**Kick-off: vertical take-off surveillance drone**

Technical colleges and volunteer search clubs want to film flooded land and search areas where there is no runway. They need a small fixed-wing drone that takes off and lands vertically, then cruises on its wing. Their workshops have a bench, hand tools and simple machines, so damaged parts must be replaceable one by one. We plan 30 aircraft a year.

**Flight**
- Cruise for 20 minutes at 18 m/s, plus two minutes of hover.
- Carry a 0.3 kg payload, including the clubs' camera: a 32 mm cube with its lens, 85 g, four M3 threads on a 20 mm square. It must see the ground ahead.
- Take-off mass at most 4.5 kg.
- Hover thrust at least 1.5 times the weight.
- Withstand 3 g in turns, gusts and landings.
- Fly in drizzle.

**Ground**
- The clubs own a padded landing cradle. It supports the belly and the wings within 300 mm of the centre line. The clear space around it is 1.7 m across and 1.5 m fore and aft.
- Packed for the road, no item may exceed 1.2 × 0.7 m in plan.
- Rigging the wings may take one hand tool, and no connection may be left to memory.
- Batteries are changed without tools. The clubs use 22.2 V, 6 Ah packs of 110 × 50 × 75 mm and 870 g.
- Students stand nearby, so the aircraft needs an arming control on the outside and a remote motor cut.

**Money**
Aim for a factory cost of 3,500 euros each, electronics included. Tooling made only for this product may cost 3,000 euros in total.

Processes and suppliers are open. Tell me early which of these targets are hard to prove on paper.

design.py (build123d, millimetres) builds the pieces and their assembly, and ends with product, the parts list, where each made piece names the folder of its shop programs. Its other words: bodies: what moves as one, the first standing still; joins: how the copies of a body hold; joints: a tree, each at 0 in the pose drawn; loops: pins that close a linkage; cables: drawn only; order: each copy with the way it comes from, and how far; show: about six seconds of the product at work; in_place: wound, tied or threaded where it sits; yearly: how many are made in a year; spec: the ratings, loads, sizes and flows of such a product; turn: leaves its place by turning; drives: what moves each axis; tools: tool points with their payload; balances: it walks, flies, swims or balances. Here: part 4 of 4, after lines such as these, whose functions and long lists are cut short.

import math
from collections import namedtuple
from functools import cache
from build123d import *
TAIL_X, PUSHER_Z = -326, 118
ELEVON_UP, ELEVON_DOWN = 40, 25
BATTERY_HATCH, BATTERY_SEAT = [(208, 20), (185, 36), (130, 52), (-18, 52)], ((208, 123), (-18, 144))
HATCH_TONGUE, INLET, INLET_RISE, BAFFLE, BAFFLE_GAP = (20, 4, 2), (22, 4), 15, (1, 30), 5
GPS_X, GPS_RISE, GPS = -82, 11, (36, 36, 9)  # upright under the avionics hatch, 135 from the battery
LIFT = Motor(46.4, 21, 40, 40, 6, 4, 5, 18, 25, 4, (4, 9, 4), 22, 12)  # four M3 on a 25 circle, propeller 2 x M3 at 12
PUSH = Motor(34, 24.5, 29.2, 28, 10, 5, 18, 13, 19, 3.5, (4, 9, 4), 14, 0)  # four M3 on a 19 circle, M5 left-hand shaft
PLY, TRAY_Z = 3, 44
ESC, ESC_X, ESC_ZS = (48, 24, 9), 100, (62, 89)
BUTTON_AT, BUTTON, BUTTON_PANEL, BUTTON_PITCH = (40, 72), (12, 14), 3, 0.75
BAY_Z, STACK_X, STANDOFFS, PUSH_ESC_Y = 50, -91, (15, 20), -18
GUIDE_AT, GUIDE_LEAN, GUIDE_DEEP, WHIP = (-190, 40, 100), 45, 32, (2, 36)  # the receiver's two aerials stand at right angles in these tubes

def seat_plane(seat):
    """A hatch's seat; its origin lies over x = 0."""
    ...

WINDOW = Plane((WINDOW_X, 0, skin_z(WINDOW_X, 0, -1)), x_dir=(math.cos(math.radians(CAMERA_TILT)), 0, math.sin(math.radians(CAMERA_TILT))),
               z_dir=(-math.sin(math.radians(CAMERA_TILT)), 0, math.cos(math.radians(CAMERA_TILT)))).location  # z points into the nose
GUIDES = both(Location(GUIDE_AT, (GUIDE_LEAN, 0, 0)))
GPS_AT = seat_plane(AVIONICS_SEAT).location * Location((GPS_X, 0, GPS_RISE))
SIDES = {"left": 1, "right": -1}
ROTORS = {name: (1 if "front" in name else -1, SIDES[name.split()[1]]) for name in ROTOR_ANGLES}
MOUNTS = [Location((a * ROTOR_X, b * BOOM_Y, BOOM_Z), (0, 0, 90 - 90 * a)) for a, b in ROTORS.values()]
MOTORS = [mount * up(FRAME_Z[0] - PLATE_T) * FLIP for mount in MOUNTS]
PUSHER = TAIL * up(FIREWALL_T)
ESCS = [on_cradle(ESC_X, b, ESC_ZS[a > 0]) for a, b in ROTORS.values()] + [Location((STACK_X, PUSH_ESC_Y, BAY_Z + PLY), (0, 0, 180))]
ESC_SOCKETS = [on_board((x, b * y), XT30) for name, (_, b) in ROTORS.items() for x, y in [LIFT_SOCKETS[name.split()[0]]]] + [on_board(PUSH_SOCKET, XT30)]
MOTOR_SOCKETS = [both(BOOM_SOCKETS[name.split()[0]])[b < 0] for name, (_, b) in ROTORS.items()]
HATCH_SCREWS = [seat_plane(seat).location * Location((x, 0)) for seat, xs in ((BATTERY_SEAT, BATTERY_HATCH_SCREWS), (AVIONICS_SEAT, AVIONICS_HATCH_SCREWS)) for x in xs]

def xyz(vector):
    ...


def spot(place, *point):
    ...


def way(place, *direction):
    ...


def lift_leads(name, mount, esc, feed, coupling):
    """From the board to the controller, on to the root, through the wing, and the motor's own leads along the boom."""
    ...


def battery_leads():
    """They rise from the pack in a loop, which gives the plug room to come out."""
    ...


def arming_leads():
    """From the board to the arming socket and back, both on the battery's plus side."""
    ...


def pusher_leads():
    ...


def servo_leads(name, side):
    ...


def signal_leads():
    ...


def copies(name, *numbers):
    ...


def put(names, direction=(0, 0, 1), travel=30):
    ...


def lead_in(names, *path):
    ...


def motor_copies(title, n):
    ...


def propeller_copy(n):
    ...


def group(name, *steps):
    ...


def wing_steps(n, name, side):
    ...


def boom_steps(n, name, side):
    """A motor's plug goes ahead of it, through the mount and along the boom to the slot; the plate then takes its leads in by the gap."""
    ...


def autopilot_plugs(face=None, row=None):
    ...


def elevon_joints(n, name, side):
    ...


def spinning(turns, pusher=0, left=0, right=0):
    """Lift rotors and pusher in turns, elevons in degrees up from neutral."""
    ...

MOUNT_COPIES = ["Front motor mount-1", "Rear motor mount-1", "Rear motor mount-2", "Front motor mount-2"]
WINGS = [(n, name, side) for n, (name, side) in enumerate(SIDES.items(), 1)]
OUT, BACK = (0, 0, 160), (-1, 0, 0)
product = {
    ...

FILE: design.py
    "joints": [
        *[{"name": f"{name} rotor", "type": "hinge", "on": "frame", "moves": f"{name} rotor", "at": xyz(spot(motor, 0, 0, LIFT.h / 2)), "axis": [0, 0, 1]} for name, motor in zip(ROTORS, MOTORS)],
        {"name": "pusher", "type": "hinge", "on": "frame", "moves": "pusher", "at": xyz(spot(PUSHER, 0, 0, PUSH.h / 2)), "axis": [-1, 0, 0]},
        *[joint for wing in WINGS for joint in elevon_joints(*wing)[0]],
    ],
    "loops": [elevon_joints(*wing)[1] for wing in WINGS],
    "drives": [
        *[{"joint": f"{name} rotor", "by": [f"Lift motor stator-{n}", f"Lift motor bell-{n}"], "rated": 0.25, "peak": 0.4, "speed": 36000} for n, name in enumerate(ROTORS, 1)],
        {"joint": "pusher", "by": ["Pusher motor stator-1", "Pusher motor bell-1"], "rated": 0.12, "peak": 0.2, "speed": 120000},
        *[{"joint": f"{name} elevon servo", "by": [f"Servo case-{n}", f"Servo arm-{n}"], "rated": 0.15, "peak": 0.45, "speed": 400} for n, name, _ in WINGS],
    ],
    "tools": [{"on": "Camera-1", "at": xyz(WINDOW.position), "payload_kg": 0.3}],
    "balances": True,  # it flies; having no legs, it starts from and lands on a stand that takes the belly and the inner wings
    # 22.2 V: battery, 12 AWG, XT90 (under the thumb screw's hatch), shunts on the power board; 20 A in hover, 9 A in cruise, 84 A peak.
    #   The plus side goes out by a further XT90 and 12 AWG to the arming plug and back, ahead of all five controllers; the converters are fed before it.
    #   From the board, an XT30 and a 16 AWG pair to each of five 40 A controllers; from each an MR30 and three 18 AWG phase leads, with
    #   further MR30 at the wing's root and over the boom, to its motor (lift 16 A; pusher 17 A at full throttle, 20 A at peak torque).
    #   The controllers read back-EMF and brake electrically; each takes its command by a signal lead from the autopilot.
    #   Each converter has a 2 A fuse at its inlet.
    # 5 V, 2 A: board to autopilot, in one lead with the current and voltage signals; the autopilot's leads feed and read the satellite receiver,
    #   control receiver (two aerials), telemetry radio (coax over the root to the aerial), airspeed sensor (total and static hose) and arming button.
    # 6 V, 3 A: a 3 A socket on the board for each servo (1.5 A stalled); its pair and the autopilot's command meet in the MR30 at the root,
    #   and go on as the red three-core lead.
    # 12 V, 1 A: board to camera and to video transmitter, which feeds the fan; the camera's video lead and the autopilot's data lead go to the transmitter.
    # Stop: the arming button and the radio's kill command block all five motor outputs; the arming plug breaks the controllers' supply.
    "cables": [*battery_leads(), *arming_leads(), *[lead for corner in zip(ROTORS, MOUNTS, ESCS, ESC_SOCKETS, MOTOR_SOCKETS) for lead in lift_leads(*corner)], *pusher_leads(),
               *[lead for name, side in SIDES.items() for lead in servo_leads(name, side)], *signal_leads()],
    "order": [
        put("Nose section-1"), put(copies("Tray insert", *range(1, 7)), travel=140), put("Hatch insert-1", way(HATCH_SCREWS[0], 0, 0, 1), 40),
        put("Camera window-1", way(WINDOW, 0, 0, -1)), put("Pitot tube-1", (1, 0, 0), 50), put("Arming button-1", travel=40), put("Arming socket-1"),
        lead_in("Button nut-1", (0, 0, -14), (0, -BUTTON_AT[1], 0), OUT),
        put(copies("Root socket", 1, 2), (0, 1, 0)), put([*copies("Root socket", 4, 5), "Coax socket-1"], (0, -1, 0)),
        group("walls", put("Battery stop-1"), put("Stop pad-1", (1, 0, 0)), put("Cradle side-1", (0, 1, 0)), put("Cradle side-2", (0, -1, 0))),
        group("cradle", put("Battery tray-1"), put("Battery pad-1"), put("@walls"),
              put(["Speed controller-3", "Speed controller-4", "Airspeed sensor-1"], (0, 1, 0)),
              put(["Speed controller-1", "Speed controller-2", "Telemetry radio-1"], (0, -1, 0))),
        put("@cradle", BACK, 260), put(copies("Board standoff", 1, 2, 3, 4), travel=140), lead_in(copies("Motor plug", 2, 3), (6, 0, 0), OUT),
        lead_in(copies("Motor plug", 1, 4), (6, 0, 0), OUT),
        group("camera", put("Camera bracket-1"), put(copies("Camera grommet", 1, 2, 3, 4), way(WINDOW, 0, 0, 1)),
              put(copies("Grommet sleeve", 1, 2, 3, 4), way(WINDOW, 0, 0, 1)), put("Camera-1", way(WINDOW, 0, 0, -1)), put(copies("Camera screw", 1, 2, 3, 4), way(WINDOW, 0, 0, 1))),
        group("front stop", put("Stop angle-1"), put("Stop pad-2", BACK)),
        lead_in("@camera", (-1.5, 0, 2.5), (-80, 0, 0), OUT), lead_in("@front stop", (-4, 0, 1), OUT), put(copies("Bracket screw", 1, 2), travel=140),
        group("board", put("Power board-1"), put(["Battery socket-1", "Bridge socket-1", *copies("Controller socket", *range(1, 6))])),
        lead_in("@board", (0, 0, 55), (14, 0, 0), OUT), put(copies("Board screw", 1, 2, 3, 4), travel=130),
        put("Tail section-1", BACK), put(copies("Tray insert", *range(7, 11)), travel=140), put(copies("Hatch insert", 2, 3), way(HATCH_SCREWS[1], 0, 0, 1), 40),
        put(copies("Firewall insert", 1, 2), BACK), put("Root socket-3", (0, 1, 0)), put("Root socket-6", (0, -1, 0)),
        *[lead_in(f"Receiver aerial-{n}", way(GUIDES[n - 1], 0, 0, GUIDE_DEEP + 1), (25, -10 * side, 0), OUT) for n, _, side in WINGS],
        group("avionics tray", put("Avionics tray-1"), put(["Speed controller-5", "Video transmitter-1"]), put(copies("Transmitter screw", 1, 2, 3, 4), (0, 0, -1))),
        lead_in("@avionics tray", (0, 0, 30), (-5, 0, 0), OUT), put(copies("Lower standoff", 1, 2, 3, 4), travel=140), put(["Bridge plug-1", *copies("Controller plug", *range(1, 6))], travel=120),
        group("pusher", put("Firewall-1"), put(motor_copies("Pusher motor", 1), BACK), put(copies("Pusher motor screw", 1, 2, 3, 4), (1, 0, 0))),
        lead_in("Motor plug-5", (-20, 0, 0), (-150, -PUSH_ESC_Y, PUSHER_Z - BAY_Z - PLY - ESC[2] / 2), (-70, 0, 0)),
        put("@pusher", BACK), put(copies("Firewall screw", 1, 2), BACK, 50),
        group("fan", put("Fan deck-1"), put("Fan-1"), put(copies("Fan screw", 1, 2, 3, 4), (0, 0, -1)), put(copies("Fan nut", 1, 2, 3, 4))),
        lead_in("@fan", (0, 0, 3), (-5, 0, 0), OUT), put(copies("Upper standoff", 1, 2, 3, 4), travel=130),
        group("deck", put("Autopilot deck-1"), put("Autopilot pad-1"), put("Autopilot-1"), put("Receiver-1")),
        lead_in("@deck", (0, 0, 2), (-5, 0, 0), OUT), put(copies("Deck screw", 1, 2, 3, 4), travel=110),
        *[lead_in(autopilot_plugs(face, row), (5 * face, 0, 0), OUT) for face in (1, -1) for row in (0, 1)],
        put(["Main joiner-1", "Rear joiner-1"], (0, 1, 0), 600),
        *[step for wing in WINGS for step in wing_steps(*wing)],
        *[step for wing in WINGS for step in boom_steps(*wing)],
        put([propeller_copy(n) for n in range(1, 5)], (0, 0, -1)), put(copies("Propeller plate", 1, 2, 3, 4), (0, 0, -1)), put(copies("Propeller screw", *range(1, 9)), (0, 0, -1)),
        put("Drive washer-1", BACK), put("Pusher propeller-1", BACK), put("Spinner nut-1", BACK),
        group("avionics hatch", put("Avionics hatch-1"), lead_in("Satellite receiver-1", way(GPS_AT, -GPS[0], 0, 0), way(GPS_AT, 0, 0, -30))),
        put("@avionics hatch", way(HATCH_SCREWS[1], 0, 0, 1), 50), put(copies("Hatch screw", 1, 2), way(HATCH_SCREWS[1], 0, 0, 1), 50),
        put("Battery-1", travel=140), {"put": copies("Battery strap", 1, 2), "in_place": "threaded"}, put("Battery plug-1", travel=120),
        {**lead_in("Battery hatch-1", (-3, 0, 1), (0, 0, 60)), "turn": {"at": xyz(spot(seat_plane(BATTERY_SEAT).location, BATTERY_HATCH[0][0] + HATCH_TONGUE[1], 0, 12)), "axis": [0, 1, 0], "angle": 9}},
        put("Thumb screw-1", way(HATCH_SCREWS[0], 0, 0, 1), 50), put("Arming plug-1"),
    ],
    "show": [
        {"move": spinning(4), "seconds": 2, "steady": True},
        {"move": spinning(6, 4, 15, 15), "seconds": 1.2, "steady": True},
        {"move": spinning(6.5, 9, -20, -20), "seconds": 1, "steady": True},
        {"move": spinning(6.5, 14, 20, -20), "seconds": 1, "steady": True},
        {"move": spinning(6.5, 19, -20, 20), "seconds": 1, "steady": True},
        {"move": spinning(9, 20, ELEVON_UP, ELEVON_UP), "seconds": 1.3, "steady": True},
    ],
    "spec": {
        "grams": 3540,
        "volts": 22.2,
        "loads": [{"on": mount, "newtons": 20, "way": [0, 0, 1], "at": xyz(at.position)} for mount, at in zip(MOUNT_COPIES, MOUNTS)],
    },
}
